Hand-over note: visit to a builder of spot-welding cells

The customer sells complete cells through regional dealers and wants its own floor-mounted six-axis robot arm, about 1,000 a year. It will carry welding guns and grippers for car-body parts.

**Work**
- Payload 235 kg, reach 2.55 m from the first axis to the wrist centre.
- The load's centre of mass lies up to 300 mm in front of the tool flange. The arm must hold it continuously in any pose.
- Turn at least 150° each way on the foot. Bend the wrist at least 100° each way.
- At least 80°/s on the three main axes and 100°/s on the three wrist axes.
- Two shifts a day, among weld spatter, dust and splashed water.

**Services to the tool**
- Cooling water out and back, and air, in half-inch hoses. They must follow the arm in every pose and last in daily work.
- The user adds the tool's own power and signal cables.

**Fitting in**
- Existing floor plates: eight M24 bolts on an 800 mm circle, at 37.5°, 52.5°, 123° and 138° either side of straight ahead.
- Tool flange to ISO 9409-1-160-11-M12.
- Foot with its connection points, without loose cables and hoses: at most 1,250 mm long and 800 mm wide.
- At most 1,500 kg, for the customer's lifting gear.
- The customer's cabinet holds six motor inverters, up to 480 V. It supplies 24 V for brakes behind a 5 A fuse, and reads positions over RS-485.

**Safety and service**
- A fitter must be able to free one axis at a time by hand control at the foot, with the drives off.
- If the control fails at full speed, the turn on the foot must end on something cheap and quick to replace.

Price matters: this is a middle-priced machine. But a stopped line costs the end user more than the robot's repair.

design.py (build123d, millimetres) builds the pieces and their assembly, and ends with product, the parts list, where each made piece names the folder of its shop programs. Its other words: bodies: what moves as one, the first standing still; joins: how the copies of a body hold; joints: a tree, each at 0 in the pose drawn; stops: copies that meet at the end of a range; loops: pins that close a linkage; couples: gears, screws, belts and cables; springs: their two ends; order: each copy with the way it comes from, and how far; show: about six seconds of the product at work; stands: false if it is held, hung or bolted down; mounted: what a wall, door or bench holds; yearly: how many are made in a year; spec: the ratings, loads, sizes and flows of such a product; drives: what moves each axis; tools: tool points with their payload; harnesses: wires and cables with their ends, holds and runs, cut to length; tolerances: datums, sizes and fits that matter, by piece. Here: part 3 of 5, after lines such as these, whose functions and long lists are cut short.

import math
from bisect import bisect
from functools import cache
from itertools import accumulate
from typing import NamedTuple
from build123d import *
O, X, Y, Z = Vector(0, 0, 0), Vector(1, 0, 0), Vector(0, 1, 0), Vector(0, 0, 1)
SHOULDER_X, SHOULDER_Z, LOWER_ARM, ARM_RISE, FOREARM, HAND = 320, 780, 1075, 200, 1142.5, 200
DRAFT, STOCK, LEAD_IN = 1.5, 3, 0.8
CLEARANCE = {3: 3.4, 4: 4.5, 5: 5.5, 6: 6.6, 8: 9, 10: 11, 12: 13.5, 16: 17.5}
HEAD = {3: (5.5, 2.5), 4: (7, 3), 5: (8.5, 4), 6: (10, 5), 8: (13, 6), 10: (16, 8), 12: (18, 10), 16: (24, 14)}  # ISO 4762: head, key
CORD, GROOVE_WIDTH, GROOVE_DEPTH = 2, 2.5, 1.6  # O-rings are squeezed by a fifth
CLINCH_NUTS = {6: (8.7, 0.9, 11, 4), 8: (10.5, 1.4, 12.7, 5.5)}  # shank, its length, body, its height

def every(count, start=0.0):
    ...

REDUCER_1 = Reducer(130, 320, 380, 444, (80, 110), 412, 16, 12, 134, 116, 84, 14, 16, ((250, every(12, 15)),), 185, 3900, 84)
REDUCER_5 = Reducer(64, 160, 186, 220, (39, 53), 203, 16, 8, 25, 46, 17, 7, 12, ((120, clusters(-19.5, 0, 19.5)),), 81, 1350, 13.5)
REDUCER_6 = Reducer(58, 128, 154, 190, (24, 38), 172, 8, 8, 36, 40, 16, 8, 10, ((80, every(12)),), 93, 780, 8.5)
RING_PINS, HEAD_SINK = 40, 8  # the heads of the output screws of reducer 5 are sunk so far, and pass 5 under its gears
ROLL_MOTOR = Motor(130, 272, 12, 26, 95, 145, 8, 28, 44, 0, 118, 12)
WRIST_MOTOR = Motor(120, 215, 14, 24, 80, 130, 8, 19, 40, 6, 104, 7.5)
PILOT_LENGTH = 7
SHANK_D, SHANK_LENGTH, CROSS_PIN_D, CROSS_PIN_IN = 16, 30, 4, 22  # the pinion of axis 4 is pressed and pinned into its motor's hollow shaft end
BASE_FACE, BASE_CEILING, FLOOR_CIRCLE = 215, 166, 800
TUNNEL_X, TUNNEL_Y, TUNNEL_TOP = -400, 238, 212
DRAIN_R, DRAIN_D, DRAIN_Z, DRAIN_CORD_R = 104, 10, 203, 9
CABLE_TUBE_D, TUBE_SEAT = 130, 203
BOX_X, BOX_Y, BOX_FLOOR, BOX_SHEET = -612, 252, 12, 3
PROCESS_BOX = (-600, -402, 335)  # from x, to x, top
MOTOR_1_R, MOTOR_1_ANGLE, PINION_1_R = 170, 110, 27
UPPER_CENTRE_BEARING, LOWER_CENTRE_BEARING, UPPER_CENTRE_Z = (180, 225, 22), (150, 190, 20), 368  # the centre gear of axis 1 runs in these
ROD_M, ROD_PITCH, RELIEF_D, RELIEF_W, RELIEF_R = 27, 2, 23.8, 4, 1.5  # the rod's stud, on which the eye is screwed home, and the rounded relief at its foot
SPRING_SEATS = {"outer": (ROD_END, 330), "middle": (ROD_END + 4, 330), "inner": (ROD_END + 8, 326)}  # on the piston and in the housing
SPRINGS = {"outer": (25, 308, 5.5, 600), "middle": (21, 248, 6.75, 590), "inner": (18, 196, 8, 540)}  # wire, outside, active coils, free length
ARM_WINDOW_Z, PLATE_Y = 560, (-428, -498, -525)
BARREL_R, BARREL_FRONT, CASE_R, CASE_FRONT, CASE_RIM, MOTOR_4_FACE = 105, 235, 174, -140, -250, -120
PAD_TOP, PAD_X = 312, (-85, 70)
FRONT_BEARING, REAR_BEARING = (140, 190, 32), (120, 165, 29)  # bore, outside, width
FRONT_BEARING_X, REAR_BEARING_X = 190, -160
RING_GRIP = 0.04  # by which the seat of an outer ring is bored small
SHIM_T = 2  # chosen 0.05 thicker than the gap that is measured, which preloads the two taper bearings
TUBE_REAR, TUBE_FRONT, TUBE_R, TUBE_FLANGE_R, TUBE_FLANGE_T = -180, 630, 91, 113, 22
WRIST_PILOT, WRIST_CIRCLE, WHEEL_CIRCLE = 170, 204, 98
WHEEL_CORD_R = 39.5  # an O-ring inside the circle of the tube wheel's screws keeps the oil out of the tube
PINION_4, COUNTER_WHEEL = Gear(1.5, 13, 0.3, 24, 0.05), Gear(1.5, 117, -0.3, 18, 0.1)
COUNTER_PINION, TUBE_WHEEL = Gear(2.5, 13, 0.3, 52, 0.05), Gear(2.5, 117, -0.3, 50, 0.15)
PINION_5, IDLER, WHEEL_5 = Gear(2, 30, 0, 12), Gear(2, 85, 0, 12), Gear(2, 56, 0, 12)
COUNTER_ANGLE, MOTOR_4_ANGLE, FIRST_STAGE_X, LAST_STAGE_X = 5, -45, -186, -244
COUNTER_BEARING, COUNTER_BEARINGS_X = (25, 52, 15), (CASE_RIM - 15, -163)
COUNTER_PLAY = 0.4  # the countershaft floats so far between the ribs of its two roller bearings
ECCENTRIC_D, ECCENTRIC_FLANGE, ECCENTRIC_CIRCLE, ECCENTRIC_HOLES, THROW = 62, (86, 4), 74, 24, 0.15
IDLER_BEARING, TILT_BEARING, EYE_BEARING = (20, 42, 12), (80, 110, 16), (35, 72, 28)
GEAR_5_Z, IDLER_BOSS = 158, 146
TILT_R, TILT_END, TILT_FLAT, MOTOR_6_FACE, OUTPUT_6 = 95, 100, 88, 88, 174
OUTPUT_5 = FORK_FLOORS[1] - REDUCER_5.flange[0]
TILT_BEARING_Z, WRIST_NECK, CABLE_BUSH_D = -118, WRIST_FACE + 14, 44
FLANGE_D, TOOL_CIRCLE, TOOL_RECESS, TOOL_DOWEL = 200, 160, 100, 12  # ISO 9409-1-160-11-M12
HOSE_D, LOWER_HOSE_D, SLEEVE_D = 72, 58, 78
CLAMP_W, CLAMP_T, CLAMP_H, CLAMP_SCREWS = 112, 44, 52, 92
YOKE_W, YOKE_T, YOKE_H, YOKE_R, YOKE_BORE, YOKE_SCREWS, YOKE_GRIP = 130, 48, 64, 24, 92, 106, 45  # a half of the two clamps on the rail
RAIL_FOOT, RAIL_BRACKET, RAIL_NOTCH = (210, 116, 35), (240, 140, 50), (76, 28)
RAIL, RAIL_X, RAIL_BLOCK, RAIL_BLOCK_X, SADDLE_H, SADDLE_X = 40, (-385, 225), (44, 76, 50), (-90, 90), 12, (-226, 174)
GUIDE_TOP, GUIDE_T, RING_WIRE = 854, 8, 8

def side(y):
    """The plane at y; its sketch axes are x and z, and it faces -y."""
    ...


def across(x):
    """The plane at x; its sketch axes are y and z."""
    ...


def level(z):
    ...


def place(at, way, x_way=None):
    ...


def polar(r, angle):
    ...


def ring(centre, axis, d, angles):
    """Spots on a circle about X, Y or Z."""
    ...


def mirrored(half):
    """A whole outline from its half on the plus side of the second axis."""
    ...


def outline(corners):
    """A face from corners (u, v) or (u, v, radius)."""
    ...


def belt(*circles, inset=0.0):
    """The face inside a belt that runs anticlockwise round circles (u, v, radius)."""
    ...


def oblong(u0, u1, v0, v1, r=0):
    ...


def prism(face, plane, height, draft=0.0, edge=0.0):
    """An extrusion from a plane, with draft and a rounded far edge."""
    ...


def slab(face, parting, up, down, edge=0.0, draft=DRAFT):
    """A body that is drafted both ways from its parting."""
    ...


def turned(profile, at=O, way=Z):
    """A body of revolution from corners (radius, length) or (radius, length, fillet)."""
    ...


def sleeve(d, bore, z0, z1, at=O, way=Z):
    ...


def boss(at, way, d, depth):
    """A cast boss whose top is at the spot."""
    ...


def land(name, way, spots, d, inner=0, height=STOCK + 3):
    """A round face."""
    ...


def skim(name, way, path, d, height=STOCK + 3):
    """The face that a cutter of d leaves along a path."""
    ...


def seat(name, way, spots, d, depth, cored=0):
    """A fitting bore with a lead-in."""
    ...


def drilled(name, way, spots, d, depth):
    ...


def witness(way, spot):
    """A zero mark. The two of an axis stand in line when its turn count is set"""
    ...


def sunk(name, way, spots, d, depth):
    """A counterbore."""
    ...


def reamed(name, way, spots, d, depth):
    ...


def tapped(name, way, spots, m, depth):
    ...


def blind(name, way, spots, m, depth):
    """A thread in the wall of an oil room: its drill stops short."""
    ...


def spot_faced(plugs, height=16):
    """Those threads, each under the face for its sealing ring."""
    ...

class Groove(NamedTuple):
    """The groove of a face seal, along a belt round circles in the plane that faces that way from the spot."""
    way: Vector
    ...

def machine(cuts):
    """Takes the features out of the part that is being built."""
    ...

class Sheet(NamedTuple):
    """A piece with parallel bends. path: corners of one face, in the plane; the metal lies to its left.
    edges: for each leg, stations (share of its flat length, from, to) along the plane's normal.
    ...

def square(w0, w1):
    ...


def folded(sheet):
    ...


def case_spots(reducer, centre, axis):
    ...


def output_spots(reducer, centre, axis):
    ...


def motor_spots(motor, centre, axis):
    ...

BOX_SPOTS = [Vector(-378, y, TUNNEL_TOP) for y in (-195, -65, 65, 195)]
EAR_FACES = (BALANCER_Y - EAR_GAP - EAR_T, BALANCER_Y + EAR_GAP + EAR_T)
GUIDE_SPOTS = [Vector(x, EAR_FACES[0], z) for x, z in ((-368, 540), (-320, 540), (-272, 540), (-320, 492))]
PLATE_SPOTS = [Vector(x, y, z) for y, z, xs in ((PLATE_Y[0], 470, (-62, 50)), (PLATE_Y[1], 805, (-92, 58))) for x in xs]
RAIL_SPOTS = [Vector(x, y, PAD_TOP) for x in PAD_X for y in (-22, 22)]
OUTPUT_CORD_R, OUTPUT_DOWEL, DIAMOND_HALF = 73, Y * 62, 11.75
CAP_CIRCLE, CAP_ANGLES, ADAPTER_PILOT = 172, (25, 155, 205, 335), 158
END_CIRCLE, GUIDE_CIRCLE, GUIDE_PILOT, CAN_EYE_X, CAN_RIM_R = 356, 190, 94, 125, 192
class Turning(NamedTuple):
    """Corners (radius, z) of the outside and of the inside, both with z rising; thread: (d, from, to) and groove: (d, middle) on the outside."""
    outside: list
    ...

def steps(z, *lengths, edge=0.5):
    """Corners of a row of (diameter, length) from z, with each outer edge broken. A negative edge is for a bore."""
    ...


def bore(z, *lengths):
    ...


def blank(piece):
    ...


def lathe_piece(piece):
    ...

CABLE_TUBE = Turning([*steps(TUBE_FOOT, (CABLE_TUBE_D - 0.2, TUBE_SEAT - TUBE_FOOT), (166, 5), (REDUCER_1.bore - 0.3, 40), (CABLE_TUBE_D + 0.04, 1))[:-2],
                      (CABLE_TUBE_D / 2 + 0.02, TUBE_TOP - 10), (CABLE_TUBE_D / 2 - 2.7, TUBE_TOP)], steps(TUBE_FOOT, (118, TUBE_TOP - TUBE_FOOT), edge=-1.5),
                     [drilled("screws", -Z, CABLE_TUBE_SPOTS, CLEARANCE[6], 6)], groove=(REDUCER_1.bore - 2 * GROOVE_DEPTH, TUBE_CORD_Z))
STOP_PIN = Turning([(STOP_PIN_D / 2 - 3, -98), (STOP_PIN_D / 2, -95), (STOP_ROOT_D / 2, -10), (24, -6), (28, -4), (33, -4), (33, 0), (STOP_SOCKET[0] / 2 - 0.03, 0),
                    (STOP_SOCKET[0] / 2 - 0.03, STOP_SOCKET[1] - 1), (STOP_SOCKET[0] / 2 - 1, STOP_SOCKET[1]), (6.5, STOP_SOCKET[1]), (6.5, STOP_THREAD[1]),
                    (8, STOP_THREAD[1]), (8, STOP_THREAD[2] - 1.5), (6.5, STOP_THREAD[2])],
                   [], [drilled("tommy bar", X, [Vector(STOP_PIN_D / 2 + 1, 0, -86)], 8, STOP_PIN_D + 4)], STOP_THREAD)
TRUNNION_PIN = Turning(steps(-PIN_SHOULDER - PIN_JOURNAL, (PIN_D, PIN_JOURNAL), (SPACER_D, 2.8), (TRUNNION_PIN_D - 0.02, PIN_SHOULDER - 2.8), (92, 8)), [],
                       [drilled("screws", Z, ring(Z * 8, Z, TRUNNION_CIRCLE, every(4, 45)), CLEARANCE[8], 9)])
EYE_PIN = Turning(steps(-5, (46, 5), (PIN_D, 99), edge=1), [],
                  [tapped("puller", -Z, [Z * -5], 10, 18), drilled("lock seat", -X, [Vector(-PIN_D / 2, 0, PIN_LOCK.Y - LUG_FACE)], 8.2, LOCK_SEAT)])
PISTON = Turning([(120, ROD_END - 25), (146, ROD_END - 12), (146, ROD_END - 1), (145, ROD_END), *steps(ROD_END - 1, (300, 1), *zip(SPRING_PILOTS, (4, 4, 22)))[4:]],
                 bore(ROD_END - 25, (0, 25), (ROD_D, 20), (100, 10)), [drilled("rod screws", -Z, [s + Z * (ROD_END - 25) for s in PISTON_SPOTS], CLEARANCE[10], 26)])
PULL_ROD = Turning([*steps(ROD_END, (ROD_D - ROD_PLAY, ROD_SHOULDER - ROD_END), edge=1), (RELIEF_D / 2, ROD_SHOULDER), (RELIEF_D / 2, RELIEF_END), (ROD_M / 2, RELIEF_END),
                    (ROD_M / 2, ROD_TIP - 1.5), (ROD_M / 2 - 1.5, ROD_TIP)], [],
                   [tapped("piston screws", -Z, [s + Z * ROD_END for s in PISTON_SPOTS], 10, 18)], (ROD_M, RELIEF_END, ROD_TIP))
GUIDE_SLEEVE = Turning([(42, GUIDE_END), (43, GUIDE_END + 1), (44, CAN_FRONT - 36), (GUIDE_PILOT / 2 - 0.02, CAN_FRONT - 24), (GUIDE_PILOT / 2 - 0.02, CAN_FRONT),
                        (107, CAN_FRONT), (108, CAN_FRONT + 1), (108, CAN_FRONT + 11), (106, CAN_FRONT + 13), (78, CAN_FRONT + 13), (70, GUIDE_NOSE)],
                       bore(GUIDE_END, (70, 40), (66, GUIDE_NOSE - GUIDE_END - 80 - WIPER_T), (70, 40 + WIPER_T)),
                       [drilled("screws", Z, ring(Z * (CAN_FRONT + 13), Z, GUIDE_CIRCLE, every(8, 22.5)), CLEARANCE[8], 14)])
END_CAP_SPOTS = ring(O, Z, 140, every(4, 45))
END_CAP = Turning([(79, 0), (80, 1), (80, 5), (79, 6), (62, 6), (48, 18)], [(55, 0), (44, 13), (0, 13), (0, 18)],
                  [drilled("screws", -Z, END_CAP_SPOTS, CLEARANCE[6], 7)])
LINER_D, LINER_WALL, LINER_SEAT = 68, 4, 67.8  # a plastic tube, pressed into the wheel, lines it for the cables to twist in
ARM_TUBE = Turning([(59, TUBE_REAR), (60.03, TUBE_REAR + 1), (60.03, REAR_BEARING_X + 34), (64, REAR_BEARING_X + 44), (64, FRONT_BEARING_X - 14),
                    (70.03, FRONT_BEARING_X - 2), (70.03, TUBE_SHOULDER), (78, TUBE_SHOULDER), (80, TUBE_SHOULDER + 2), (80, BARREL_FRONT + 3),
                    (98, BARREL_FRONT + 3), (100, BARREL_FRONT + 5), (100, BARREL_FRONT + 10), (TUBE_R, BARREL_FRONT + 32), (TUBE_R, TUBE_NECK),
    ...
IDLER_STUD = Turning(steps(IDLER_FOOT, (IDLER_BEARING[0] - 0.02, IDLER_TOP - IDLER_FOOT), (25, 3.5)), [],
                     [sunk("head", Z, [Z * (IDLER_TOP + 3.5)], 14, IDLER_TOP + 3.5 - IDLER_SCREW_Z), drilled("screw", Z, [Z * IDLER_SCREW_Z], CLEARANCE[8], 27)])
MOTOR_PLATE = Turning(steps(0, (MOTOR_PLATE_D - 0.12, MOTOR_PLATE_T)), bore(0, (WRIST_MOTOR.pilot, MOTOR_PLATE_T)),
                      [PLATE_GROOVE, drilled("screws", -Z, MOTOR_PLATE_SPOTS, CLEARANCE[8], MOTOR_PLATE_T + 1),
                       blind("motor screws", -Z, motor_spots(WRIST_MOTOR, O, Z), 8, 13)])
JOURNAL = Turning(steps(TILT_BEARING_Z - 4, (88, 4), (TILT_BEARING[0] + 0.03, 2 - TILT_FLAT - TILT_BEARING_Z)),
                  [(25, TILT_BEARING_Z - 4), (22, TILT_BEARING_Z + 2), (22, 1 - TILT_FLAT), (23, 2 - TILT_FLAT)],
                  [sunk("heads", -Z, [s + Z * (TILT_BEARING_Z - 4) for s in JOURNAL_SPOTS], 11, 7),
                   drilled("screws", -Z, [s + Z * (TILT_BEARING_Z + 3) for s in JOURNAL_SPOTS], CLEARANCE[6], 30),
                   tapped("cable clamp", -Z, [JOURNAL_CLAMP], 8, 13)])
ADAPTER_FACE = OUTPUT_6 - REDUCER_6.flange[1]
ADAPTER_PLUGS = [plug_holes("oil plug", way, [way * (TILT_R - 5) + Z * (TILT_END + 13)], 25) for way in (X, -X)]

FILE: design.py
MOTOR_ADAPTER = Turning(steps(MOTOR_6_FACE, (ADAPTER_PILOT - 0.12, TILT_END - MOTOR_6_FACE), (2 * TILT_R, ADAPTER_FACE - TILT_END), edge=1),
                        bore(MOTOR_6_FACE, (WRIST_MOTOR.pilot, 18.5), (142, 8.5), (REDUCER_6.body_d, ADAPTER_FACE - MOTOR_6_FACE - 27)),
                        [drilled("reducer screws", Z, case_spots(REDUCER_6, Z * ADAPTER_FACE, Z), CLEARANCE[8], ADAPTER_FACE - TILT_END + 1),
                         blind("motor screws", -Z, motor_spots(WRIST_MOTOR, Z * MOTOR_6_FACE, Z), 8, 13), *spot_faced(ADAPTER_PLUGS),
                         witness(-Y, Vector(0, -TILT_R, ADAPTER_FACE - 6))])
TILT_CAP = Turning([(91, 0), (92, 1), (92, 21), (89, 27), (80, 32)], [(79.5, 0), (78.5, 1), (78.5, 24), (70, 28.5), (0, 28.5), (0, 32)],
                   [drilled("screws", -Z, ring(O, Z, CAP_CIRCLE, CAP_ANGLES), CLEARANCE[6], 21), land("heads", Z, ring(Z * 20, Z, CAP_CIRCLE, CAP_ANGLES), 13, 0, 13)])
TOOL_FLANGE = Turning(steps(OUTPUT_6 - 10, (FLANGE_D - 0.04, HAND - OUTPUT_6 + 10), edge=1),
                      bore(OUTPUT_6 - 10, (REDUCER_6.body_d + 4, 8), (REDUCER_6.carrier_d, 2), (0, HAND - OUTPUT_6 - 8), (TOOL_RECESS, 8)),
                      [tapped("tool screws", Z, ring(Z * HAND, Z, TOOL_CIRCLE, every(12, 90)[1:]), 12, 32),
                       reamed("tool dowel", Z, ring(Z * HAND, Z, TOOL_CIRCLE, [90]), TOOL_DOWEL, 15),
                       witness(-Y, Vector(0, -FLANGE_D / 2, OUTPUT_6 - 6)),
                       sunk("heads", Z, output_spots(REDUCER_6, Z * (HAND - 8), Z), 17, 10),
                       drilled("reducer screws", Z, output_spots(REDUCER_6, Z * (HAND - 18), Z), CLEARANCE[REDUCER_6.out_m], 9)])
ECCENTRIC_SLEEVE = Turning(steps(-COUNTER_BEARING[2] + 0.2, (ECCENTRIC_D - 0.05, COUNTER_BEARING[2] - ECCENTRIC_FLANGE[1] - 0.2), ECCENTRIC_FLANGE), [],
                           [seat("bearing", Z, [X * THROW], COUNTER_BEARING[1] - RING_GRIP, COUNTER_BEARING[2] + 0.3),
                            drilled("setting holes", Z, ring(O, Z, ECCENTRIC_CIRCLE, every(ECCENTRIC_HOLES)), CLEARANCE[4], ECCENTRIC_FLANGE[1] + 1),
                            witness(Z, X * 30.5)])


def make_eccentric_sleeve():
    return lathe_piece(ECCENTRIC_SLEEVE)


def make_cable_tube():
    return lathe_piece(CABLE_TUBE)


def make_stop_pin():
    return lathe_piece(STOP_PIN)


def make_trunnion_pin():
    return lathe_piece(TRUNNION_PIN)


def make_eye_pin():
    return lathe_piece(EYE_PIN)


def make_piston():
    return lathe_piece(PISTON)


def make_pull_rod():
    with BuildPart() as part:
        add(lathe_piece(PULL_ROD))
        fillet([e for e in part.edges().filter_by(GeomType.CIRCLE) if math.isclose(2 * e.radius, RELIEF_D)], RELIEF_R)
    return part.part


def make_guide_sleeve():
    return lathe_piece(GUIDE_SLEEVE)


def make_end_cap():
    return lathe_piece(END_CAP)


def make_arm_tube():
    return lathe_piece(ARM_TUBE)


def make_idler_stud():
    return lathe_piece(IDLER_STUD)


def make_motor_plate():
    return lathe_piece(MOTOR_PLATE)


def make_journal():
    return lathe_piece(JOURNAL)


def make_motor_adapter():
    return lathe_piece(MOTOR_ADAPTER)


def make_tilt_cap():
    return lathe_piece(TILT_CAP)


def make_tool_flange():
    return lathe_piece(TOOL_FLANGE)


def coil_spring(which):
    (wire, outside, *_), (start, end) = SPRINGS[which], SPRING_SEATS[which]
    return sleeve(outside, outside - 2 * wire, 0, end - start)


def make_outer_spring():
    return coil_spring("outer")


def make_middle_spring():
    return coil_spring("middle")


def make_inner_spring():
    return coil_spring("inner")


# ---------------------------------------------------------------- gears. Those of axis 4 have the elbow's x as their z
def tooth_gap(gear):
    """One side of the gap that a 20 degree hob leaves, as (radius, angle from the gap's middle), from root to tip."""
    m, slope = gear.module, math.tan(math.radians(20))
    root, datum = gear.tip - 2.25 * m, gear.r + gear.shift * m
    rack = [(h, math.pi * m / 4 + gear.backlash / 2 + (h - datum) * slope) for h in (root + 3 * m * k / 600 for k in range(601))]
    points = []
    for r in (root + (gear.tip - root) * (k / 9) ** 1.6 for k in range(10)):
        reach = [s * math.acos(h / r) - (s * math.sqrt(r * r - h * h) - w) / gear.r for h, w in rack if h <= r for s in (1, -1)]
        points.append((r, math.degrees(max(reach))))
    return points


def tooth_gaps(gear, z):
    """What the hob takes away; a tooth stands on +x."""
    flank = tooth_gap(gear)
    left, right = ([polar(r, s * a) for r, a in flank] for s in (1, -1))
    with BuildSketch() as gap:
        with BuildLine():
            Spline(left)
            Spline(right)
            Line(left[0], right[0])
            Polyline(left[-1], (gear.tip + 1, left[-1][1]), (gear.tip + 1, right[-1][1]), right[-1])
        make_face()
    cutter = prism(gap.face(), level(z), gear.width)
    return [Rot(0, 0, a) * cutter for a in every(gear.teeth, 180 / gear.teeth)]


KEYWAYS = {19: (6, 12.3), 25: (8, 15.8)}  # DIN 6885: bore, width and reach from the axis


def gear_piece(piece, gear, z, keyed=0):
    with BuildPart() as part:
        add(blank(piece))
        machine(piece.cuts)
        if keyed:
            width, reach = KEYWAYS[keyed]
            add(prism(oblong(0, reach, -width / 2, width / 2), level(piece.outside[0][1]), piece.outside[-1][1] - piece.outside[0][1]), mode=Mode.SUBTRACT)
        add(tooth_gaps(gear, z), mode=Mode.SUBTRACT)
    return part.part


WHEEL_END = LAST_STAGE_X - 33
LINER_X = (WHEEL_END + 16, FOREARM + WRIST_NECK - 3)
TUBE_WHEEL_BLANK = Turning([(37.7, WHEEL_END), (40, WHEEL_END + 7),  # the rear seal's lead-in
                            *steps(WHEEL_END, (80, 33), (2 * TUBE_WHEEL.tip, TUBE_WHEEL.width), (134, REAR_BEARING_X - SHIM_T - LAST_STAGE_X - TUBE_WHEEL.width))[2:]],
                           [(36, WHEEL_END), (32, WHEEL_END + 2), (30, WHEEL_END + 5), (29, WHEEL_END + 9), (29, LINER_X[0]), (LINER_SEAT / 2, LINER_X[0]),
                            *bore(LINER_X[0], (LINER_SEAT, TUBE_REAR - LINER_X[0]), (REAR_BEARING[0] + 0.09, REAR_BEARING_X - SHIM_T - TUBE_REAR))[2:]],
                           [drilled("screws", Z, ring(Z * TUBE_REAR, Z, WHEEL_CIRCLE, every(12, 15)), CLEARANCE[10], TUBE_REAR - LAST_STAGE_X + 1),
                            Groove(Z, Z * TUBE_REAR, [(0, 0, WHEEL_CORD_R)])])
COUNTER_KEY_X = FIRST_STAGE_X + 11.5
COUNTERSHAFT_BLANK = Turning(steps(COUNTER_BEARINGS_X[0], (25.015, 15 + COUNTER_PLAY), (27.5, 5 - COUNTER_PLAY), (2 * COUNTER_PINION.tip, COUNTER_PINION.width), (27.5, 7), (25.015, 38)), [],
                             [skim("keyway", X, [Vector(8.5, 0, COUNTER_KEY_X + dz) for dz in (-6, 6)], 8, 5)])
COUNTER_WHEEL_BLANK = Turning(steps(FIRST_STAGE_X, (2 * COUNTER_WHEEL.tip, COUNTER_WHEEL.width), (36, 5)), bore(FIRST_STAGE_X, (24.97, 23)))
SHAFT_4_END = MOTOR_4_FACE - ROLL_MOTOR.shaft_length
PINION_4_BLANK = Turning([*steps(FIRST_STAGE_X - 2, (2 * PINION_4.tip, PINION_4.width - 3))[:-1], (SHANK_D / 2 + 0.25, SHAFT_4_END - 1),
                          *steps(SHAFT_4_END - 1, (SHANK_D + 0.015, SHANK_LENGTH + 1))[1:]], [],
                         [reamed("cross pin", X, [Vector(SHANK_D / 2, 0, SHAFT_4_END + CROSS_PIN_IN)], CROSS_PIN_D, SHANK_D + 2)])
PINION_5_BLANK = Turning(steps(GEAR_5_Z - 14, (36, 14), (2 * PINION_5.tip, PINION_5.width)), bore(GEAR_5_Z - 14, (WRIST_MOTOR.shaft_d - 0.03, 26)))
IDLER_BLANK = Turning(steps(GEAR_5_Z, (2 * IDLER.tip, IDLER.width), (56, 2)), bore(GEAR_5_Z, (IDLER_BEARING[1] - RING_GRIP / 2, IDLER.width), (37, 2)))
WHEEL_5_BLANK = Turning(steps(GEAR_5_Z, (2 * WHEEL_5.tip, WHEEL_5.width)), bore(GEAR_5_Z, (WRIST_MOTOR.shaft_d - 0.03, WHEEL_5.width)))


def make_tube_wheel():
    return gear_piece(TUBE_WHEEL_BLANK, TUBE_WHEEL, LAST_STAGE_X)


def make_liner():
    return sleeve(LINER_D, LINER_D - 2 * LINER_WALL, *LINER_X)


def make_countershaft():
    return gear_piece(COUNTERSHAFT_BLANK, COUNTER_PINION, LAST_STAGE_X - 1)


def make_counter_wheel():
    return gear_piece(COUNTER_WHEEL_BLANK, COUNTER_WHEEL, FIRST_STAGE_X, 25)


def make_roll_pinion():
    return gear_piece(PINION_4_BLANK, PINION_4, FIRST_STAGE_X - 2)


def make_bend_pinion():
    return gear_piece(PINION_5_BLANK, PINION_5, GEAR_5_Z, 19)


def make_idler():
    return gear_piece(IDLER_BLANK, IDLER, GEAR_5_Z)


def make_bend_wheel():
    return gear_piece(WHEEL_5_BLANK, WHEEL_5, GEAR_5_Z, 19)


def meshed(gear, turn, other, way):
    """The turn at which the other gear, lying toward way, is in mesh."""
    return way + 180 + 180 / other.teeth - (turn - way) * gear.teeth / other.teeth


# ---------------------------------------------------------------- hose rail and clamps, of aluminium
CLAMP_SPOTS = [Vector(0, s * CLAMP_SCREWS / 2, 0) for s in (1, -1)]
CLAMP_CUTS = [land("hose bed", X, [X * (-CLAMP_T / 2 - 0.5)], SLEEVE_D, 0, CLAMP_T + 1),
              drilled("screws", Z, [s + Z * CLAMP_H for s in CLAMP_SPOTS], CLEARANCE[8], CLAMP_H + 1)]
YOKE_SPOTS = [Y * (s * YOKE_SCREWS / 2) for s in (1, -1)]
YOKE_CUTS = [skim("joint face", X, [Vector(-YOKE_T / 2 - 0.5, y, -10) for y in (-80, 80)], 20, YOKE_T + 1),
             land("bush seat", X, [X * (-YOKE_T / 2 - 0.5)], YOKE_BORE, YOKE_BORE - 2 * STOCK, YOKE_T + 1),
             sunk("heads", Z, [spot + Z * YOKE_H for spot in YOKE_SPOTS], 15, YOKE_H - YOKE_GRIP),
             drilled("screws", Z, [spot + Z * YOKE_GRIP for spot in YOKE_SPOTS], CLEARANCE[8], YOKE_GRIP + 1)]


def channel(name, way, floor, along, width, depth):
    """A slot that runs right through, in passes of a 20 mm cutter. along: from the middle of its floor to beyond its end."""
    count, aside = math.ceil(width / 18), way.cross(along).normalized()
    return [skim(name, way, [floor + aside * ((width - 20) * (k / (count - 1) - 0.5)) + along * s for s in (-1, 1)], 20, depth + 1) for k in range(count)]


# A saddle straddles the rail under each clamp. z = 0 is the rail's top, for the rail blocks too
SADDLE, SADDLE_CHEEKS = (YOKE_T, YOKE_W, 50), 60
SADDLE_SPOTS = {s: Vector(0, s * SADDLE_CHEEKS / 2, -RAIL / 2) for s in (1, -1)}
SADDLE_CUTS = [*channel("rail slot", -Z, O, X * 38, RAIL + 0.2, SADDLE[2] - SADDLE_H),
               *[cut for s in (1, -1) for cut in channel("shoulder", -Z, Y * (s * (SADDLE_CHEEKS / 2 + 18)), X * 38, 36, SADDLE[2] - SADDLE_H)],
               tapped("clamp screws", Z, [spot + Z * SADDLE_H for spot in YOKE_SPOTS], 8, SADDLE_H + 3),
               drilled("rail screws", Y, [SADDLE_SPOTS[1]], CLEARANCE[8], SADDLE_CHEEKS + 1)]
# Two blocks draw the rail down on its bracket; their legs end 1 above it
BLOCK_TOP, BLOCK_SPOTS = RAIL_BLOCK[2] - RAIL + 1, [Y * 29, Y * -29]
RAIL_BLOCK_CUTS = [*channel("rail slot", -Z, O, X * 36, RAIL + 0.2, RAIL - 1),
                   drilled("screws", -Z, [spot + Z * (1 - RAIL) for spot in BLOCK_SPOTS], CLEARANCE[8], RAIL_BLOCK[2] + 1)]
RAIL_CUTS = [tapped("saddle screws", Y, [Vector(x, RAIL / 2, 0) for x in SADDLE_X], 8, RAIL + 3)]
# Bracket and foot have z = 0 on top. Their screws are sunk
BRACKET_SPOTS, SCREW_SINK = [Vector(x, y, 0) for x in (-54, 54) for y in (-44, 44)], 10
RAIL_BRACKET_CUTS = [*channel("notch", Z, Z * -RAIL_NOTCH[1], Y * 88, *RAIL_NOTCH),
                     sunk("heads", Z, BRACKET_SPOTS, 15, SCREW_SINK), drilled("screws", Z, BRACKET_SPOTS, CLEARANCE[8], RAIL_BRACKET[2] + 1),
                     tapped("block screws", Z, [spot + X * x for x in RAIL_BLOCK_X for spot in BLOCK_SPOTS], 8, 22)]
FOOT_SPOTS = [spot - Z * PAD_TOP for spot in RAIL_SPOTS]
RAIL_FOOT_CUTS = [sunk("heads", Z, FOOT_SPOTS, 15, SCREW_SINK + 2), drilled("screws", Z, FOOT_SPOTS, CLEARANCE[8], RAIL_FOOT[2] + 1),
                  tapped("bracket screws", Z, BRACKET_SPOTS, 8, 27)]


def make_clamp_half():
    with BuildPart() as part:
        with BuildSketch(across(0)):
            RectangleRounded(CLAMP_W, CLAMP_H, 2, align=(Align.CENTER, Align.MIN))
        extrude(amount=CLAMP_T / 2, both=True)
        machine(CLAMP_CUTS)
    return part.part


@cache
def yoke_skin():
    with BuildPart() as part:
        add(slab(outline([(v, u, r) for u, v, r in mirrored([(-STOCK - 1, YOKE_W / 2, 5), (YOKE_H, YOKE_W / 2, YOKE_R)])]), across(0), YOKE_T / 2, YOKE_T / 2, 4))
        add(turned([(0, -30), (YOKE_BORE / 2 - 2, -30), (YOKE_BORE / 2 - STOCK, 0), (YOKE_BORE / 2 - 2, 30), (0, 30)], O, X), mode=Mode.SUBTRACT)
    return part.part


def make_rail_clamp_half():
    with BuildPart() as part:
        add(yoke_skin())
        machine(YOKE_CUTS)
    return part.part


def milled_bar(size, top, cuts):
    with BuildPart() as part:
        with BuildSketch(across(0)), Locations((0, top - size[2] / 2)):
            RectangleRounded(*size[1:], 2)
        extrude(amount=size[0] / 2, both=True)
        machine(cuts)
    return part.part


def make_saddle():
    return milled_bar(SADDLE, SADDLE_H, SADDLE_CUTS)


def make_rail_block():
    return milled_bar(RAIL_BLOCK, BLOCK_TOP, RAIL_BLOCK_CUTS)


def make_rail_bracket():
    return milled_bar(RAIL_BRACKET, 0, RAIL_BRACKET_CUTS)


def make_rail_foot():
    return milled_bar(RAIL_FOOT, 0, RAIL_FOOT_CUTS)


def make_rail():
    with BuildPart() as part:
        with BuildSketch(across(RAIL_X[0])):
            RectangleRounded(RAIL, RAIL, 5)
        extrude(amount=RAIL_X[1] - RAIL_X[0])
        machine(RAIL_CUTS)
    return part.part


# ---------------------------------------------------------------- sheet pieces
BOX_TOP, BOX_IN, PANEL_X = TUNNEL_TOP + BOX_SHEET, BOX_Y - BOX_SHEET, BOX_X + 2
TRAY_SPOTS = [Vector(x, y, BOX_TOP) for x in (-560, -450) for y in (-200, 200)]
HOOD_SPOTS = [Vector(x, y, PROCESS_BOX[2] - BOX_SHEET) for x in (PROCESS_BOX[0] + 22, PROCESS_BOX[1] - 22) for y in (-215, 215)]
LINE_BRACKET_SPOTS = {s: [Vector(x, s * BOX_Y, z) for x, z in ((-575, 238), (-588, 296))] for s in (1, -1)}
LINE_BRACKET_X, NECK_M, NECK_PITCH, NECK_LENGTH, FITTING_LENGTH, ELBOW_THREAD = -698, 20, 1.5, 18, 26, 8
FITTINGS = [Vector(LINE_BRACKET_X, y, z) for y, z in ((-205, 505), (-150, 525), (-110, 430))]

# Sockets and boards are shut in a sealed case behind the connector panel; the hoses pass outside it.
# A hatch carries the brake buttons, and opens on the plugs and the cell
POWER_SOCKET, SIGNAL_SOCKET, LINE_GROMMET, PANEL_EARTH = (Vector(PANEL_X, y, z) for y, z in ((156, 112), (197, 70), (-170, 115), (197, 150)))
SOCKET_SPOTS = [POWER_SOCKET + Vector(0, y, z) for y in (-16, 16) for z in (-65, 65)]  # heavy-duty housing, size 24 B
PANEL_SPOTS = {s: [Vector(-580, s * BOX_IN, z) for z in (50, 170)] for s in (1, -1)}
SIDE_COVER_X, SIDE_COVER_Z, SIDE_COVER_T = (-604, -488), (24, 196), 4  # over a hand hole to the hoses, on the box's right
SIDE_COVER_SPOTS, HAND_HOLE = [Vector(-512, spot.Y, spot.Z) for spot in PANEL_SPOTS[-1]], (Vector(-531, -BOX_IN, 110), 90, 64)
CASE_FACE, CASE_FLOOR, CASE_WALL, CASE_FLANGE = PANEL_X + BOX_SHEET, -420, 7, 12
BOARD_CASE = [(y, z, 34) for y, z in ((205, 49), (205, 175), (-81, 175), (-81, 49))]
BOARD_CASE_SPOTS = [*(Vector(CASE_FACE, y, z) for y in (-81, 14, 110, 205) for z in (22, 202)), *(Vector(CASE_FACE, y, 112) for y in (-108, 232))]
BOARD_CASE_GROOVE = Groove(-X, X * CASE_FACE, [(y, -z, r) for y, z, r in BOARD_CASE[::-1]], 14.5)
GLAND, GLAND_M = Vector(CASE_FLOOR + CASE_WALL, 135, 112), 50
HATCH_AT, HATCH_WINDOW, HATCH_RIM, HATCH_T, GASKET_T = Vector(PANEL_X, 18, 112), (180, 112), 17, 4, 2
HATCH_X = PANEL_X - 0.8 * GASKET_T
HATCH_SPOTS = [HATCH_AT + Vector(0, k * (HATCH_WINDOW[0] / 2 + 9), s * (HATCH_WINDOW[1] / 2 + 9)) for k in (-1, 0, 1) for s in (1, -1)]
MEASURING_BOARD, BRAKE_BOARD, BOARD_T, STANDOFF, BOARD_BOSS = (130, 170), (150, 64), 1.6, 12, 6
MEASURING_PLACE = place(Vector(CASE_FLOOR - BOARD_BOSS - STANDOFF, 5, HATCH_AT.Z), -X, Z)
BRAKE_PLACE = place(Vector(HATCH_X + STANDOFF, HATCH_AT.Y, HATCH_AT.Z), X)
BUTTON_M, BUTTON_ROW, BUTTON_LEGS = 12, 16, 5
BUTTONS, CELL_HOLDER = [Vector(22 * (k - 2.5), BUTTON_ROW, 0) for k in range(6)], Vector(-26, -68, 0)
# Each button lies 4 deep in a finger hole of the guard
GUARD, GUARD_SPOTS = (168, 30, 8), [X * x for x in (-76, 76)]
GUARD_PLACE = BRAKE_PLACE * place(Vector(0, BUTTON_ROW, -STANDOFF - HATCH_T), -Z)

GUARD_CUTS = [drilled("finger holes", Z, [Vector(spot.X, 0, GUARD[2]) for spot in BUTTONS], 19, GUARD[2] + 1),
              drilled("screws", Z, [spot + Z * GUARD[2] for spot in GUARD_SPOTS], CLEARANCE[6], GUARD[2] + 1)]


def board_holes(size):
    return [*(Vector(sx * (size[0] / 2 - 5), sy * (size[1] / 2 - 5), 0) for sx in (1, -1) for sy in (1, -1)), O]


def on(location, spots, z=0.0):
    """Where spots of a placed piece lie, z above them."""
    return [(location * Pos(spot + Z * z)).position for spot in spots]


def bare_board(size, *holes):
    with BuildPart() as part:
        with BuildSketch():
            Rectangle(*size)
            with Locations(*board_holes(size), *holes):
                Circle(1.6, mode=Mode.SUBTRACT)
        extrude(amount=BOARD_T)
    return part.part


def make_measuring_board():
    return bare_board(MEASURING_BOARD, *(CELL_HOLDER + X * x for x in (-8.5, 8.5)))


def make_brake_board():
    return bare_board(BRAKE_BOARD)


def make_button_guard():
    with BuildPart() as part:
        Box(*GUARD, align=(Align.CENTER, Align.CENTER, Align.MIN))
        machine(GUARD_CUTS)
    return part.part


BOARD_BOSSES = on(MEASURING_PLACE, board_holes(MEASURING_BOARD), -STANDOFF)


@cache
def board_case_skin():
    with BuildPart() as part:
        add(prism(belt(*BOARD_CASE), across(CASE_FACE - 2), CASE_FLANGE + 2, 3, 2))
        add(prism(belt(*BOARD_CASE, inset=15), across(CASE_FACE), GLAND.X - CASE_FACE, DRAFT, 10))
    return part.part


@cache
def board_case_room():
    with BuildPart() as part:
        add(prism(belt(*BOARD_CASE, inset=21), across(CASE_FACE - 2), CASE_FLOOR - CASE_FACE + 2, DRAFT, 4))
        add([boss(spot, -X, 9, BOARD_BOSS + 1) for spot in BOARD_BOSSES], mode=Mode.SUBTRACT)
    return part.part


BOARD_CASE_CUTS = [
    skim("joint face", -X, [Vector(CASE_FACE, y, z) for y, z in ((226, 28), (226, 196), (-102, 196), (-102, 28), (226, 28))], 50, 3),
    BOARD_CASE_GROOVE,
    sunk("gland", X, [GLAND], GLAND_M + 0.5, CASE_WALL + 1),
    tapped("panel screws", -X, BOARD_CASE_SPOTS, 6, CASE_FLANGE + 3),
    tapped("standoffs", -X, BOARD_BOSSES, 3, 6)]


def make_board_case():
    with BuildPart() as part:
        add(board_case_skin())
        add(board_case_room(), mode=Mode.SUBTRACT)
        machine(BOARD_CASE_CUTS)
    return part.part


def clear(spots, m):
    return [(spot, CLEARANCE[m]) for spot in spots]


def clinched(spots, m):
    return [(spot, CLINCH_NUTS[m][0]) for spot in spots]


def turned_round(stations):
    return [(1 - s, w0, w1) for s, w0, w1 in stations[::-1]]


BOX_SIDE = [(0, BOX_X, TUNNEL_X - 4), (0.24, BOX_X, TUNNEL_X - 4), (0.34, BOX_X, -345), (1, BOX_X, -345)]
CONNECTION_BOX = Sheet(BOX_SHEET, across(0), [(-BOX_IN, BOX_FLOOR), (-BOX_IN, TUNNEL_TOP), (BOX_IN, TUNNEL_TOP), (BOX_IN, BOX_FLOOR)],
                       [BOX_SIDE, square(BOX_X, -345), turned_round(BOX_SIDE)],
                       [HAND_HOLE, *clear(BOX_SPOTS + PANEL_SPOTS[1] + PANEL_SPOTS[-1], 6), *clinched(TRAY_SPOTS + SIDE_COVER_SPOTS, 6)])
SIDE_COVER_SCREWS = [spot - Y * (BOX_SHEET + SIDE_COVER_T) for spot in PANEL_SPOTS[-1] + SIDE_COVER_SPOTS]
SIDE_COVER = Sheet(SIDE_COVER_T, level(0), [(x, -BOX_Y) for x in SIDE_COVER_X[::-1]], [square(*SIDE_COVER_Z)], clear(SIDE_COVER_SCREWS, 6))
PANEL_SIDE = square(BOX_FLOOR, TUNNEL_TOP - 5)
CONNECTOR_PANEL = Sheet(BOX_SHEET, level(0), [(-565, BOX_IN), (PANEL_X, BOX_IN), (PANEL_X, -BOX_IN), (-565, -BOX_IN)],
                        [PANEL_SIDE, [PANEL_SIDE[0], (0.01, BOX_FLOOR, TUNNEL_TOP - 0.5), (0.99, BOX_FLOOR, TUNNEL_TOP - 0.5), PANEL_SIDE[1]], PANEL_SIDE],
                        [(POWER_SOCKET, 35, 112), (SIGNAL_SOCKET, NECK_M + 0.4), (LINE_GROMMET, 60), (HATCH_AT, *HATCH_WINDOW), *clear(BOARD_CASE_SPOTS, 6),
                         *clinched(PANEL_SPOTS[1] + PANEL_SPOTS[-1] + HATCH_SPOTS, 6), *clinched([PANEL_EARTH], 8)],
                        [tapped("socket screws", -X, SOCKET_SPOTS, 4, 5)])
HATCH_HALF = [size / 2 + HATCH_RIM for size in HATCH_WINDOW]
HATCH_EDGES = [square(HATCH_AT.Z - HATCH_HALF[1], HATCH_AT.Z + HATCH_HALF[1])]
HATCH_GASKET = Sheet(GASKET_T, level(0), [(PANEL_X, HATCH_AT.Y + s * HATCH_HALF[0]) for s in (-1, 1)], HATCH_EDGES, [(HATCH_AT, *HATCH_WINDOW), *clear(HATCH_SPOTS, 6)])
HATCH_SCREWS = [Vector(HATCH_X - HATCH_T, spot.Y, spot.Z) for spot in HATCH_SPOTS]
HATCH = Sheet(HATCH_T, level(0), [(HATCH_X, y) for _, y in HATCH_GASKET.path], HATCH_EDGES,
              [*clear(HATCH_SCREWS, 6), *[(spot, BUTTON_M + 0.3) for spot in on(BRAKE_PLACE, BUTTONS, -STANDOFF)]],
              [tapped("standoffs", X, on(BRAKE_PLACE, board_holes(BRAKE_BOARD), -STANDOFF), 3, HATCH_T + 2), tapped("guard screws", -X, on(GUARD_PLACE, GUARD_SPOTS), 6, HATCH_T + 3)])
TRAY_TOP = PROCESS_BOX[2] - BOX_SHEET
PROCESS_TRAY = Sheet(BOX_SHEET, side(0), [(PROCESS_BOX[0] + 32, TRAY_TOP), (PROCESS_BOX[0], TRAY_TOP), (PROCESS_BOX[0], BOX_TOP), (PROCESS_BOX[1], BOX_TOP),
                                          (PROCESS_BOX[1], TRAY_TOP), (PROCESS_BOX[1] - 32, TRAY_TOP)],
                     [square(5 - BOX_IN, BOX_IN - 5)] * 5, clear(TRAY_SPOTS, 6) + clinched(HOOD_SPOTS, 6))
PROCESS_HOOD = Sheet(BOX_SHEET, across(0), [(-BOX_IN, BOX_TOP + 1), (-BOX_IN, TRAY_TOP), (BOX_IN, TRAY_TOP), (BOX_IN, BOX_TOP + 1)], [square(*PROCESS_BOX[:2])] * 3,
                     clear(HOOD_SPOTS, 6) + clinched(LINE_BRACKET_SPOTS[1] + LINE_BRACKET_SPOTS[-1], 6))
GUSSET = [(0, 220, 240), (0.58, 220, 423), (1, 305, 555)]
LINE_BRACKET = Sheet(4, level(0), [(-548, -BOX_Y), (LINE_BRACKET_X + 4, -BOX_Y), (LINE_BRACKET_X + 4, BOX_Y), (-548, BOX_Y)], [GUSSET, square(305, 555), turned_round(GUSSET)],
                     clear(LINE_BRACKET_SPOTS[1] + LINE_BRACKET_SPOTS[-1], 6) + [(spot, NECK_M + 0.4) for spot in FITTINGS])

# The guide's top runs back over the balancer, so that the lower arm passes beside the rings when it leans right back
RING_SPOTS = [Vector(x, y, GUIDE_TOP + GUIDE_T) for x, y in ((-525, -210), (-505, -55))]
GUIDE_CLAMP = Vector(-425, 30, GUIDE_TOP + GUIDE_T)
HOSE_GUIDE = Sheet(GUIDE_T, across(0), [(EAR_FACES[0], 468), (EAR_FACES[0], 564), (EAR_FACES[0] - 21, 604), (EAR_FACES[0] - 21, 738), (-392, GUIDE_TOP), (55, GUIDE_TOP)],
                   [[(0, -382, -256), (1, -446, -196)], [(0, -446, -196), (1, -452, -190)], [(0, -452, -190), (0.35, -456, -190), (1, -460, -385)],
                    [(0, -460, -385), (1, -432, -380)], [(0, -432, -380), (0.06, -432, -380), (0.38, -552, -490), (0.76, -530, -470), (1, -440, -375)]],
                   clear(GUIDE_SPOTS + [Vector(x, EAR_FACES[0] - 21, 636) for x in (-415, -320, -225)], 8), [tapped("hose rings", Z, [*RING_SPOTS, GUIDE_CLAMP], 8, GUIDE_T + 3)])

ELBOW_CLAMP, STRAP = Vector(-123, PLATE_Y[2] - 4, 1078), Vector(-110, PLATE_Y[1] - 4, 758)
ELBOW_NUTS = [ELBOW_CLAMP + Vector(spot.Y, 4, 0) for spot in CLAMP_SPOTS]
ARM_PLATE = Sheet(4, across(0), [(PLATE_Y[0], 325), (PLATE_Y[0], 535), (PLATE_Y[1], 650), (PLATE_Y[1], 915), (PLATE_Y[2], 985), (PLATE_Y[2], 1104)],
                  [[(0, -75, 40), (0.3, -100, 68), (1, -130, 76)], [(0, -130, 76), (1, -150, 95)], [(0, -150, 95), (0.78, -178, 88), (1, -185, -5)],
                   [(0, -185, -5), (1, -185, -64)], [(0, -185, -64), (1, -185, -64)]],
                  clear(PLATE_SPOTS + ELBOW_NUTS, 8) + clinched([STRAP], 8))

END_PLATE = Sheet(12, across(0), [(-182, 0), (182, 0)], [[(0, -75, 75), (0.294, -182, 182), (0.706, -182, 182), (1, -75, 75)]],
                  [(O, 100), *clear(ring(O, Z, END_CIRCLE, every(8, 22.5)), 12)], [tapped("cap screws", Z, [s + Z * 12 for s in END_CAP_SPOTS], 6, 15)])


def make_connection_box():
    return folded(CONNECTION_BOX)


def make_side_cover():
    return folded(SIDE_COVER)


def make_connector_panel():
    return folded(CONNECTOR_PANEL)


def make_hatch():
    return folded(HATCH)


def make_hatch_gasket():
    return folded(HATCH_GASKET)


def make_process_tray():
    return folded(PROCESS_TRAY)


def make_process_hood():
    return folded(PROCESS_HOOD)


def make_line_bracket():
    return folded(LINE_BRACKET)


def make_hose_guide():
    return folded(HOSE_GUIDE)


def make_arm_plate():
    return folded(ARM_PLATE)


def make_end_plate():
    return folded(END_PLATE)


# ---------------------------------------------------------------- bought: cycloidal reducers
POSTS, CRANKS = every(3, 30), every(3, 90)


def pins(spots, d, z0, z1):
    return [Solid.make_cylinder(d / 2, z1 - z0, Plane(origin=(spot.X, spot.Y, z0))) for spot in spots]


def stack(r):
    """Where the discs lie, the main bearings' width, and their outside."""
    return round(0.3 * r.length), round(0.76 * r.length), round(0.15 * r.length), r.carrier_d + round(0.55 * (r.body_d - r.carrier_d))


def posts(r, z0, z1, play=0.0):
    with BuildPart() as part:
        with BuildSketch(level(z0)):
            for a in POSTS:
                SlotArc(Edge.make_circle(0.36 * r.carrier_d, start_angle=a - 16, end_angle=a + 16), 0.14 * r.carrier_d + play)
        extrude(amount=z1 - z0)
    return part.part


def reducer_case(r):
    z0, z1, _, outside = stack(r)
    with BuildPart() as part:
        add(blank(Turning(steps(4, (r.body_d - 0.04, r.flange[0] - 4), (r.flange_d, r.flange[1] - r.flange[0]), (r.body_d - 0.04, r.length - 2 - r.flange[1]), edge=0.6),
                          bore(4, (outside, z0 - 4), (r.carrier_d + 4, z1 - z0), (outside, r.length - 2 - z1)))))
        add(pins(ring(O, Z, r.carrier_d + 4, every(RING_PINS)), 0.03 * r.carrier_d, z0 + 1, z1 - 1))
        add(pins(case_spots(r, O, Z), CLEARANCE[r.m], 0, r.length), mode=Mode.SUBTRACT)
        add(sleeve(r.body_d + 1, r.body_d - 1.6 * CORD, cord_z(r) - 1.4, cord_z(r) + 1.4), mode=Mode.SUBTRACT)
    return part.part


def cord_z(r):
    """The O-ring on the pilot; reducer 5 goes in with its output first."""
    return r.flange[0] - 6 if r is REDUCER_5 else r.flange[1] + 8


def reducer_carrier(r):
    z0, z1, _, _ = stack(r)
    with BuildPart() as part:
        add(blank(Turning(steps(0, (r.carrier_d - 0.04, z0)))))
        add([*posts(r, z0, z1).solids(), sleeve(r.carrier_d - 0.04, 0, z1, r.length)])
        add(pins([O], r.bore, 0 if r is REDUCER_1 else z0, r.length) + pins(ring(O, Z, 2 * r.crank_r, CRANKS), 0.1 * r.carrier_d, z0 - 3, r.length), mode=Mode.SUBTRACT)
        holes = (CLEARANCE[r.out_m], 0, r.length) if r is REDUCER_5 else (r.out_m, 0, output_depth(r))
        add(pins(output_spots(r, O, Z), *holes), mode=Mode.SUBTRACT)
        if r is REDUCER_5:
            add(pins(output_spots(r, O, Z), HEAD[r.out_m][0] + 2, r.length - HEAD_SINK, r.length) + pins([OUTPUT_DOWEL], 8.03, 0, 12), mode=Mode.SUBTRACT)
        if r is REDUCER_1:
            _, outside, width = LOWER_CENTRE_BEARING
            add(pins([X * DRAIN_R], DRAIN_D, 0, z0) + pins([O], outside, r.length - width, r.length) + pins([O], outside - 12, r.length - width - 2, r.length), mode=Mode.SUBTRACT)
    return part.part


def output_depth(r):
    return min(2.3 * r.out_m, stack(r)[0] - 4)


def reducer_disc(r):
    z0, z1, _, _ = stack(r)
    thick, tip = (z1 - z0) / 2 - 1.5, 0.485 * r.carrier_d + 1.5
    with BuildPart() as part:
        add(sleeve(2 * tip, r.bore + 6, 0, thick))
        add(pins(ring(O, Z, 2 * tip + 0.03 * r.carrier_d, every(RING_PINS - 1)), 0.06 * r.carrier_d, 0, thick), mode=Mode.SUBTRACT)
        add([*posts(r, 0, thick, 4).solids(), *pins(ring(O, Z, 2 * r.crank_r, CRANKS), 0.16 * r.carrier_d, 0, thick)], mode=Mode.SUBTRACT)
    return part.part


def reducer_crank(r):
    z0, z1, _, _ = stack(r)
    journal, cam = 0.1 * r.carrier_d - 0.02, 0.16 * r.carrier_d - 0.02
    return blank(Turning(steps(z0 - 3, (journal, 3), (cam, z1 - z0), (journal, r.length + 1 - z1), (2 * (r.crank_r - r.sun_r) - 1, r.gear_t))))


def reducer_bearing(r):
    _, _, width, outside = stack(r)
    return sleeve(outside, r.carrier_d + 0.04, 0, width)


def lip_seal(shaft, outside, width):
    a, b = shaft / 2 - 0.55, outside / 2 + 0.15  # the lip presses on the shaft, the rim in its bore
    return turned([(b, 0), (b, width), (b - 1.5, width), (b - 1.5, 1.5), (a + 2.5, 1.5), (a + 2, width - 0.5), (a, width - 1), (a + 0.8, 0)])


def reducer_seal(r):
    z0, _, width, outside = stack(r)
    return lip_seal(r.carrier_d, outside, z0 - width - 5)


def keyed_bore(motor, z0, z1):
    return [sleeve(motor.shaft_d - 0.03, 0, z0, z1), prism(oblong(0, motor.shaft_d / 2 + 2.6, -motor.key / 2, motor.key / 2), level(z0), z1 - z0)]


def reducer_input(motor, d, length):
    """The input gear that comes with a reducer, keyed and shrunk on, in its motor's coordinates."""
    with BuildPart() as part:
        add(blank(Turning(steps(-length, (d, length - PILOT_LENGTH - 1)))))
        add(keyed_bore(motor, -motor.shaft_length, 0), mode=Mode.SUBTRACT)
    return part.part


def make_centre_gear():
    """Its hub runs in a bearing in the carrier, its wheel on a bearing on the frame's spigot; it is clear of the cable tube."""
    r, upper = REDUCER_1, UPPER_CENTRE_Z - BASE_FACE
    foot, top = r.length - LOWER_CENTRE_BEARING[2], upper + UPPER_CENTRE_BEARING[2]
    return blank(Turning(steps(foot, (LOWER_CENTRE_BEARING[0], LOWER_CENTRE_BEARING[2]), (160, 1), (2 * r.sun_r, r.gear_t + 1),
                               (2 * (MOTOR_1_R - PINION_1_R) - 1, top - r.length - r.gear_t - 2)),
                         bore(foot, (CABLE_TUBE_D + 5, upper - foot - 1), (UPPER_CENTRE_BEARING[1] - 12, 1), (UPPER_CENTRE_BEARING[1], UPPER_CENTRE_BEARING[2]))))


def make_input_shaft():
    r, top = REDUCER_5, GEAR_5_Z - OUTPUT_5
    with BuildPart() as part:
        add(blank(Turning(steps(stack(r)[1] - 3.1, (r.bore + 4, 3), (r.bore - 0.06, r.length - stack(r)[1] + 0.2), (2 * r.sun_r, top - r.length - 0.1), (WRIST_MOTOR.shaft_d, 13)))))
        add(prism(oblong(0, WRIST_MOTOR.shaft_d / 2 + 2.5, -2.99, 2.99), level(top), 12))
    return part.part


# ---------------------------------------------------------------- bought: servomotors
def motor_rooms(m):
    """The bearings' width, and where the stator's room and the housing end."""
    return round(m.shaft_d / 2), round(0.58 * m.length), round(0.84 * m.length)


def motor_housing(m):
    width, rear, end = motor_rooms(m)
    half = m.square / 2
    with BuildPart() as part:
        with BuildSketch():
            RectangleRounded(m.square, m.square, m.corner_r)
        extrude(amount=m.flange_t)
        with BuildSketch(level(m.flange_t)):
            Rectangle(m.square - 4, m.square - 4)
            Rectangle(m.circle - HEAD[m.m][0] - 4, m.circle - HEAD[m.m][0] - 4, rotation=45, mode=Mode.INTERSECT)
            with PolarLocations(half - 2, 4), Locations((0, -0.26 * half), (0, 0.26 * half)):
                Rectangle(4, 4, mode=Mode.SUBTRACT)
        extrude(amount=end - m.flange_t)
        add(blank(Turning(steps(-PILOT_LENGTH, (m.pilot - 0.04, 2.1), (m.pilot - 1.6 * CORD, 2.8), (m.pilot - 0.04, 3), edge=0.3))))
        add(blank(Turning(steps(-PILOT_LENGTH - 1, (m.shaft_d + 0.4, PILOT_LENGTH + 1), (2 * m.shaft_d, width), (m.stator_d, rear - width), (2 * m.shaft_d, width),
                                (0.8 * m.stator_d, m.length), edge=-0.2))), mode=Mode.SUBTRACT)
        add(pins(motor_spots(m, O, Z), CLEARANCE[m.m], 0, m.flange_t), mode=Mode.SUBTRACT)
    return part.part


def motor_stator(m):
    """Twelve teeth, and the winding's heads at both ends."""
    width, rear, _ = motor_rooms(m)
    with BuildPart() as part:
        with BuildSketch(level(width + 20)):
            Circle(m.stator_d / 2)
            Circle(0.29 * m.stator_d, mode=Mode.SUBTRACT)
            with PolarLocations(0.3 * m.stator_d, 12):
                Rectangle(0.08 * m.stator_d, 3, mode=Mode.SUBTRACT)
        extrude(amount=rear - width - 40)
        add(turned([(r * m.stator_d, z, 4) for r, z in ((0.35, width + 4), (0.46, width + 4), (0.46, rear - 4), (0.35, rear - 4))]))
    return part.part


def motor_rotor(m):
    """Shaft, key, magnets, brake disc and the resolver's rotor."""
    width, rear, end = motor_rooms(m)
    with BuildPart() as part:
        add(blank(Turning(steps(-m.shaft_length, (m.shaft_d, m.shaft_length + width + 0.1), (m.shaft_d + 6, 19.9), (0.58 * m.stator_d - 2, rear - width - 40), (m.shaft_d + 6, 19.9),
                                (m.shaft_d, width + 6.1), (0.65 * m.stator_d, 4), (0.6 * m.shaft_d, end - rear - width - 8), (m.shaft_d, 14)))))
        if m is ROLL_MOTOR:
            add([sleeve(SHANK_D, 0, -m.shaft_length, SHANK_LENGTH - m.shaft_length),
                 sleeve(CROSS_PIN_D, 0, -m.shaft_d, m.shaft_d, Z * (CROSS_PIN_IN - m.shaft_length), X)], mode=Mode.SUBTRACT)
        else:
            add(prism(oblong(0, m.shaft_d / 2 + 2.5, 0.01 - m.key / 2, m.key / 2 - 0.01), level(5 - m.shaft_length), m.shaft_length - PILOT_LENGTH - 7))
    return part.part


def motor_bearing(m):
    return sleeve(2 * m.shaft_d, m.shaft_d + 0.06, 0, motor_rooms(m)[0])


def motor_brake(m):
    """Spring applied, released by 24 V; the rotor's disc runs between its plates."""
    width, rear, end = motor_rooms(m)
    z = rear + width
    return blank(Turning(steps(z, (0.8 * m.stator_d, end - z)), bore(z, (m.shaft_d + 6, 5.8), (0.68 * m.stator_d, 4.4), (m.shaft_d + 6, end - z - 10.2))))


def motor_resolver(m):
    end = motor_rooms(m)[2]
    return blank(Turning(steps(end, (2.6 * m.shaft_d, 3), (2 * m.shaft_d, 16)), bore(end, (m.shaft_d + 1, 19))))


def motor_sockets(m):
    """The mouths of the power and the resolver socket, and the way that the plugs come out."""
    end = motor_rooms(m)[2]
    if m is WRIST_MOTOR:
        return Vector(70, -9, end), Vector(70, 11, end), -Z
    return *(Vector(0.42 * m.square + 16, y, (end + m.length) / 2) for y in (-19, 19)), X


def motor_cover(m):
    end, half = motor_rooms(m)[2], 0.42 * m.square
    corner = round((half * math.sqrt(2) - (m.circle - HEAD[m.m][0]) / 2 + 1) / (math.sqrt(2) - 1))  # the screws' heads pass it
    *mouths, way = motor_sockets(m)
    with BuildPart() as part:
        add(prism(oblong(-half, half, -half, half, corner), level(end), m.length - end, 0, 5))
        if way == X:
            add([sleeve(d, 0, -18, 0, mouth, X) for d, mouth in zip((23, 17), mouths)])
        else:
            add(prism(oblong(half - 5, 75, -19, 19, 2), level(end), m.length - end - 10))
        add(prism(oblong(3 - half, half - 3, 3 - half, half - 3, corner - 3), level(end), m.length - end - 3), mode=Mode.SUBTRACT)
    return part.part


# ---------------------------------------------------------------- bought: standard parts
@cache
def make_screw(name):
    standard, m, length = name.split()[0], *map(int, name.split(" M")[1].split("x"))
    head, key = HEAD[m]
    top, key = (m, key) if standard == "ISO4762" else (0.55 * m, key - 1)
    crown = [(head / 2, 0), (head / 2, 0.9 * m), (0.44 * head, m)] if standard == "ISO4762" else [(0.875 * m, 0), (0.875 * m, 0.08 * m), (0.62 * m, top, 0.4 * m)]
    if standard == "ISO4026":
        top, key, crown = 0, m / 2, []
    with BuildPart() as part:
        add(turned([(0, -length), (m / 2 - 0.6, -length), (m / 2, 0.6 - length), (m / 2, 0), *crown, (0, top)]))
        with BuildSketch(level(top)):
            RegularPolygon(key / 2, 6, major_radius=False)
        extrude(amount=-0.55 * (top or m), mode=Mode.SUBTRACT)
    return part.part


def bearing_rings(size):
    d, outside, width = size
    split = d + 0.32 * (outside - d)
    return sleeve(split, d, 0, width), blank(Turning(steps(0, (outside, width), edge=0.3), [(split / 2 + 0.04, 0), (split / 2 + 0.04, width)]))


def o_ring(bore_d):
    """For a pilot in a bore of that size."""
    return Solid.make_torus(bore_d / 2 - 0.3 * CORD, CORD / 2)
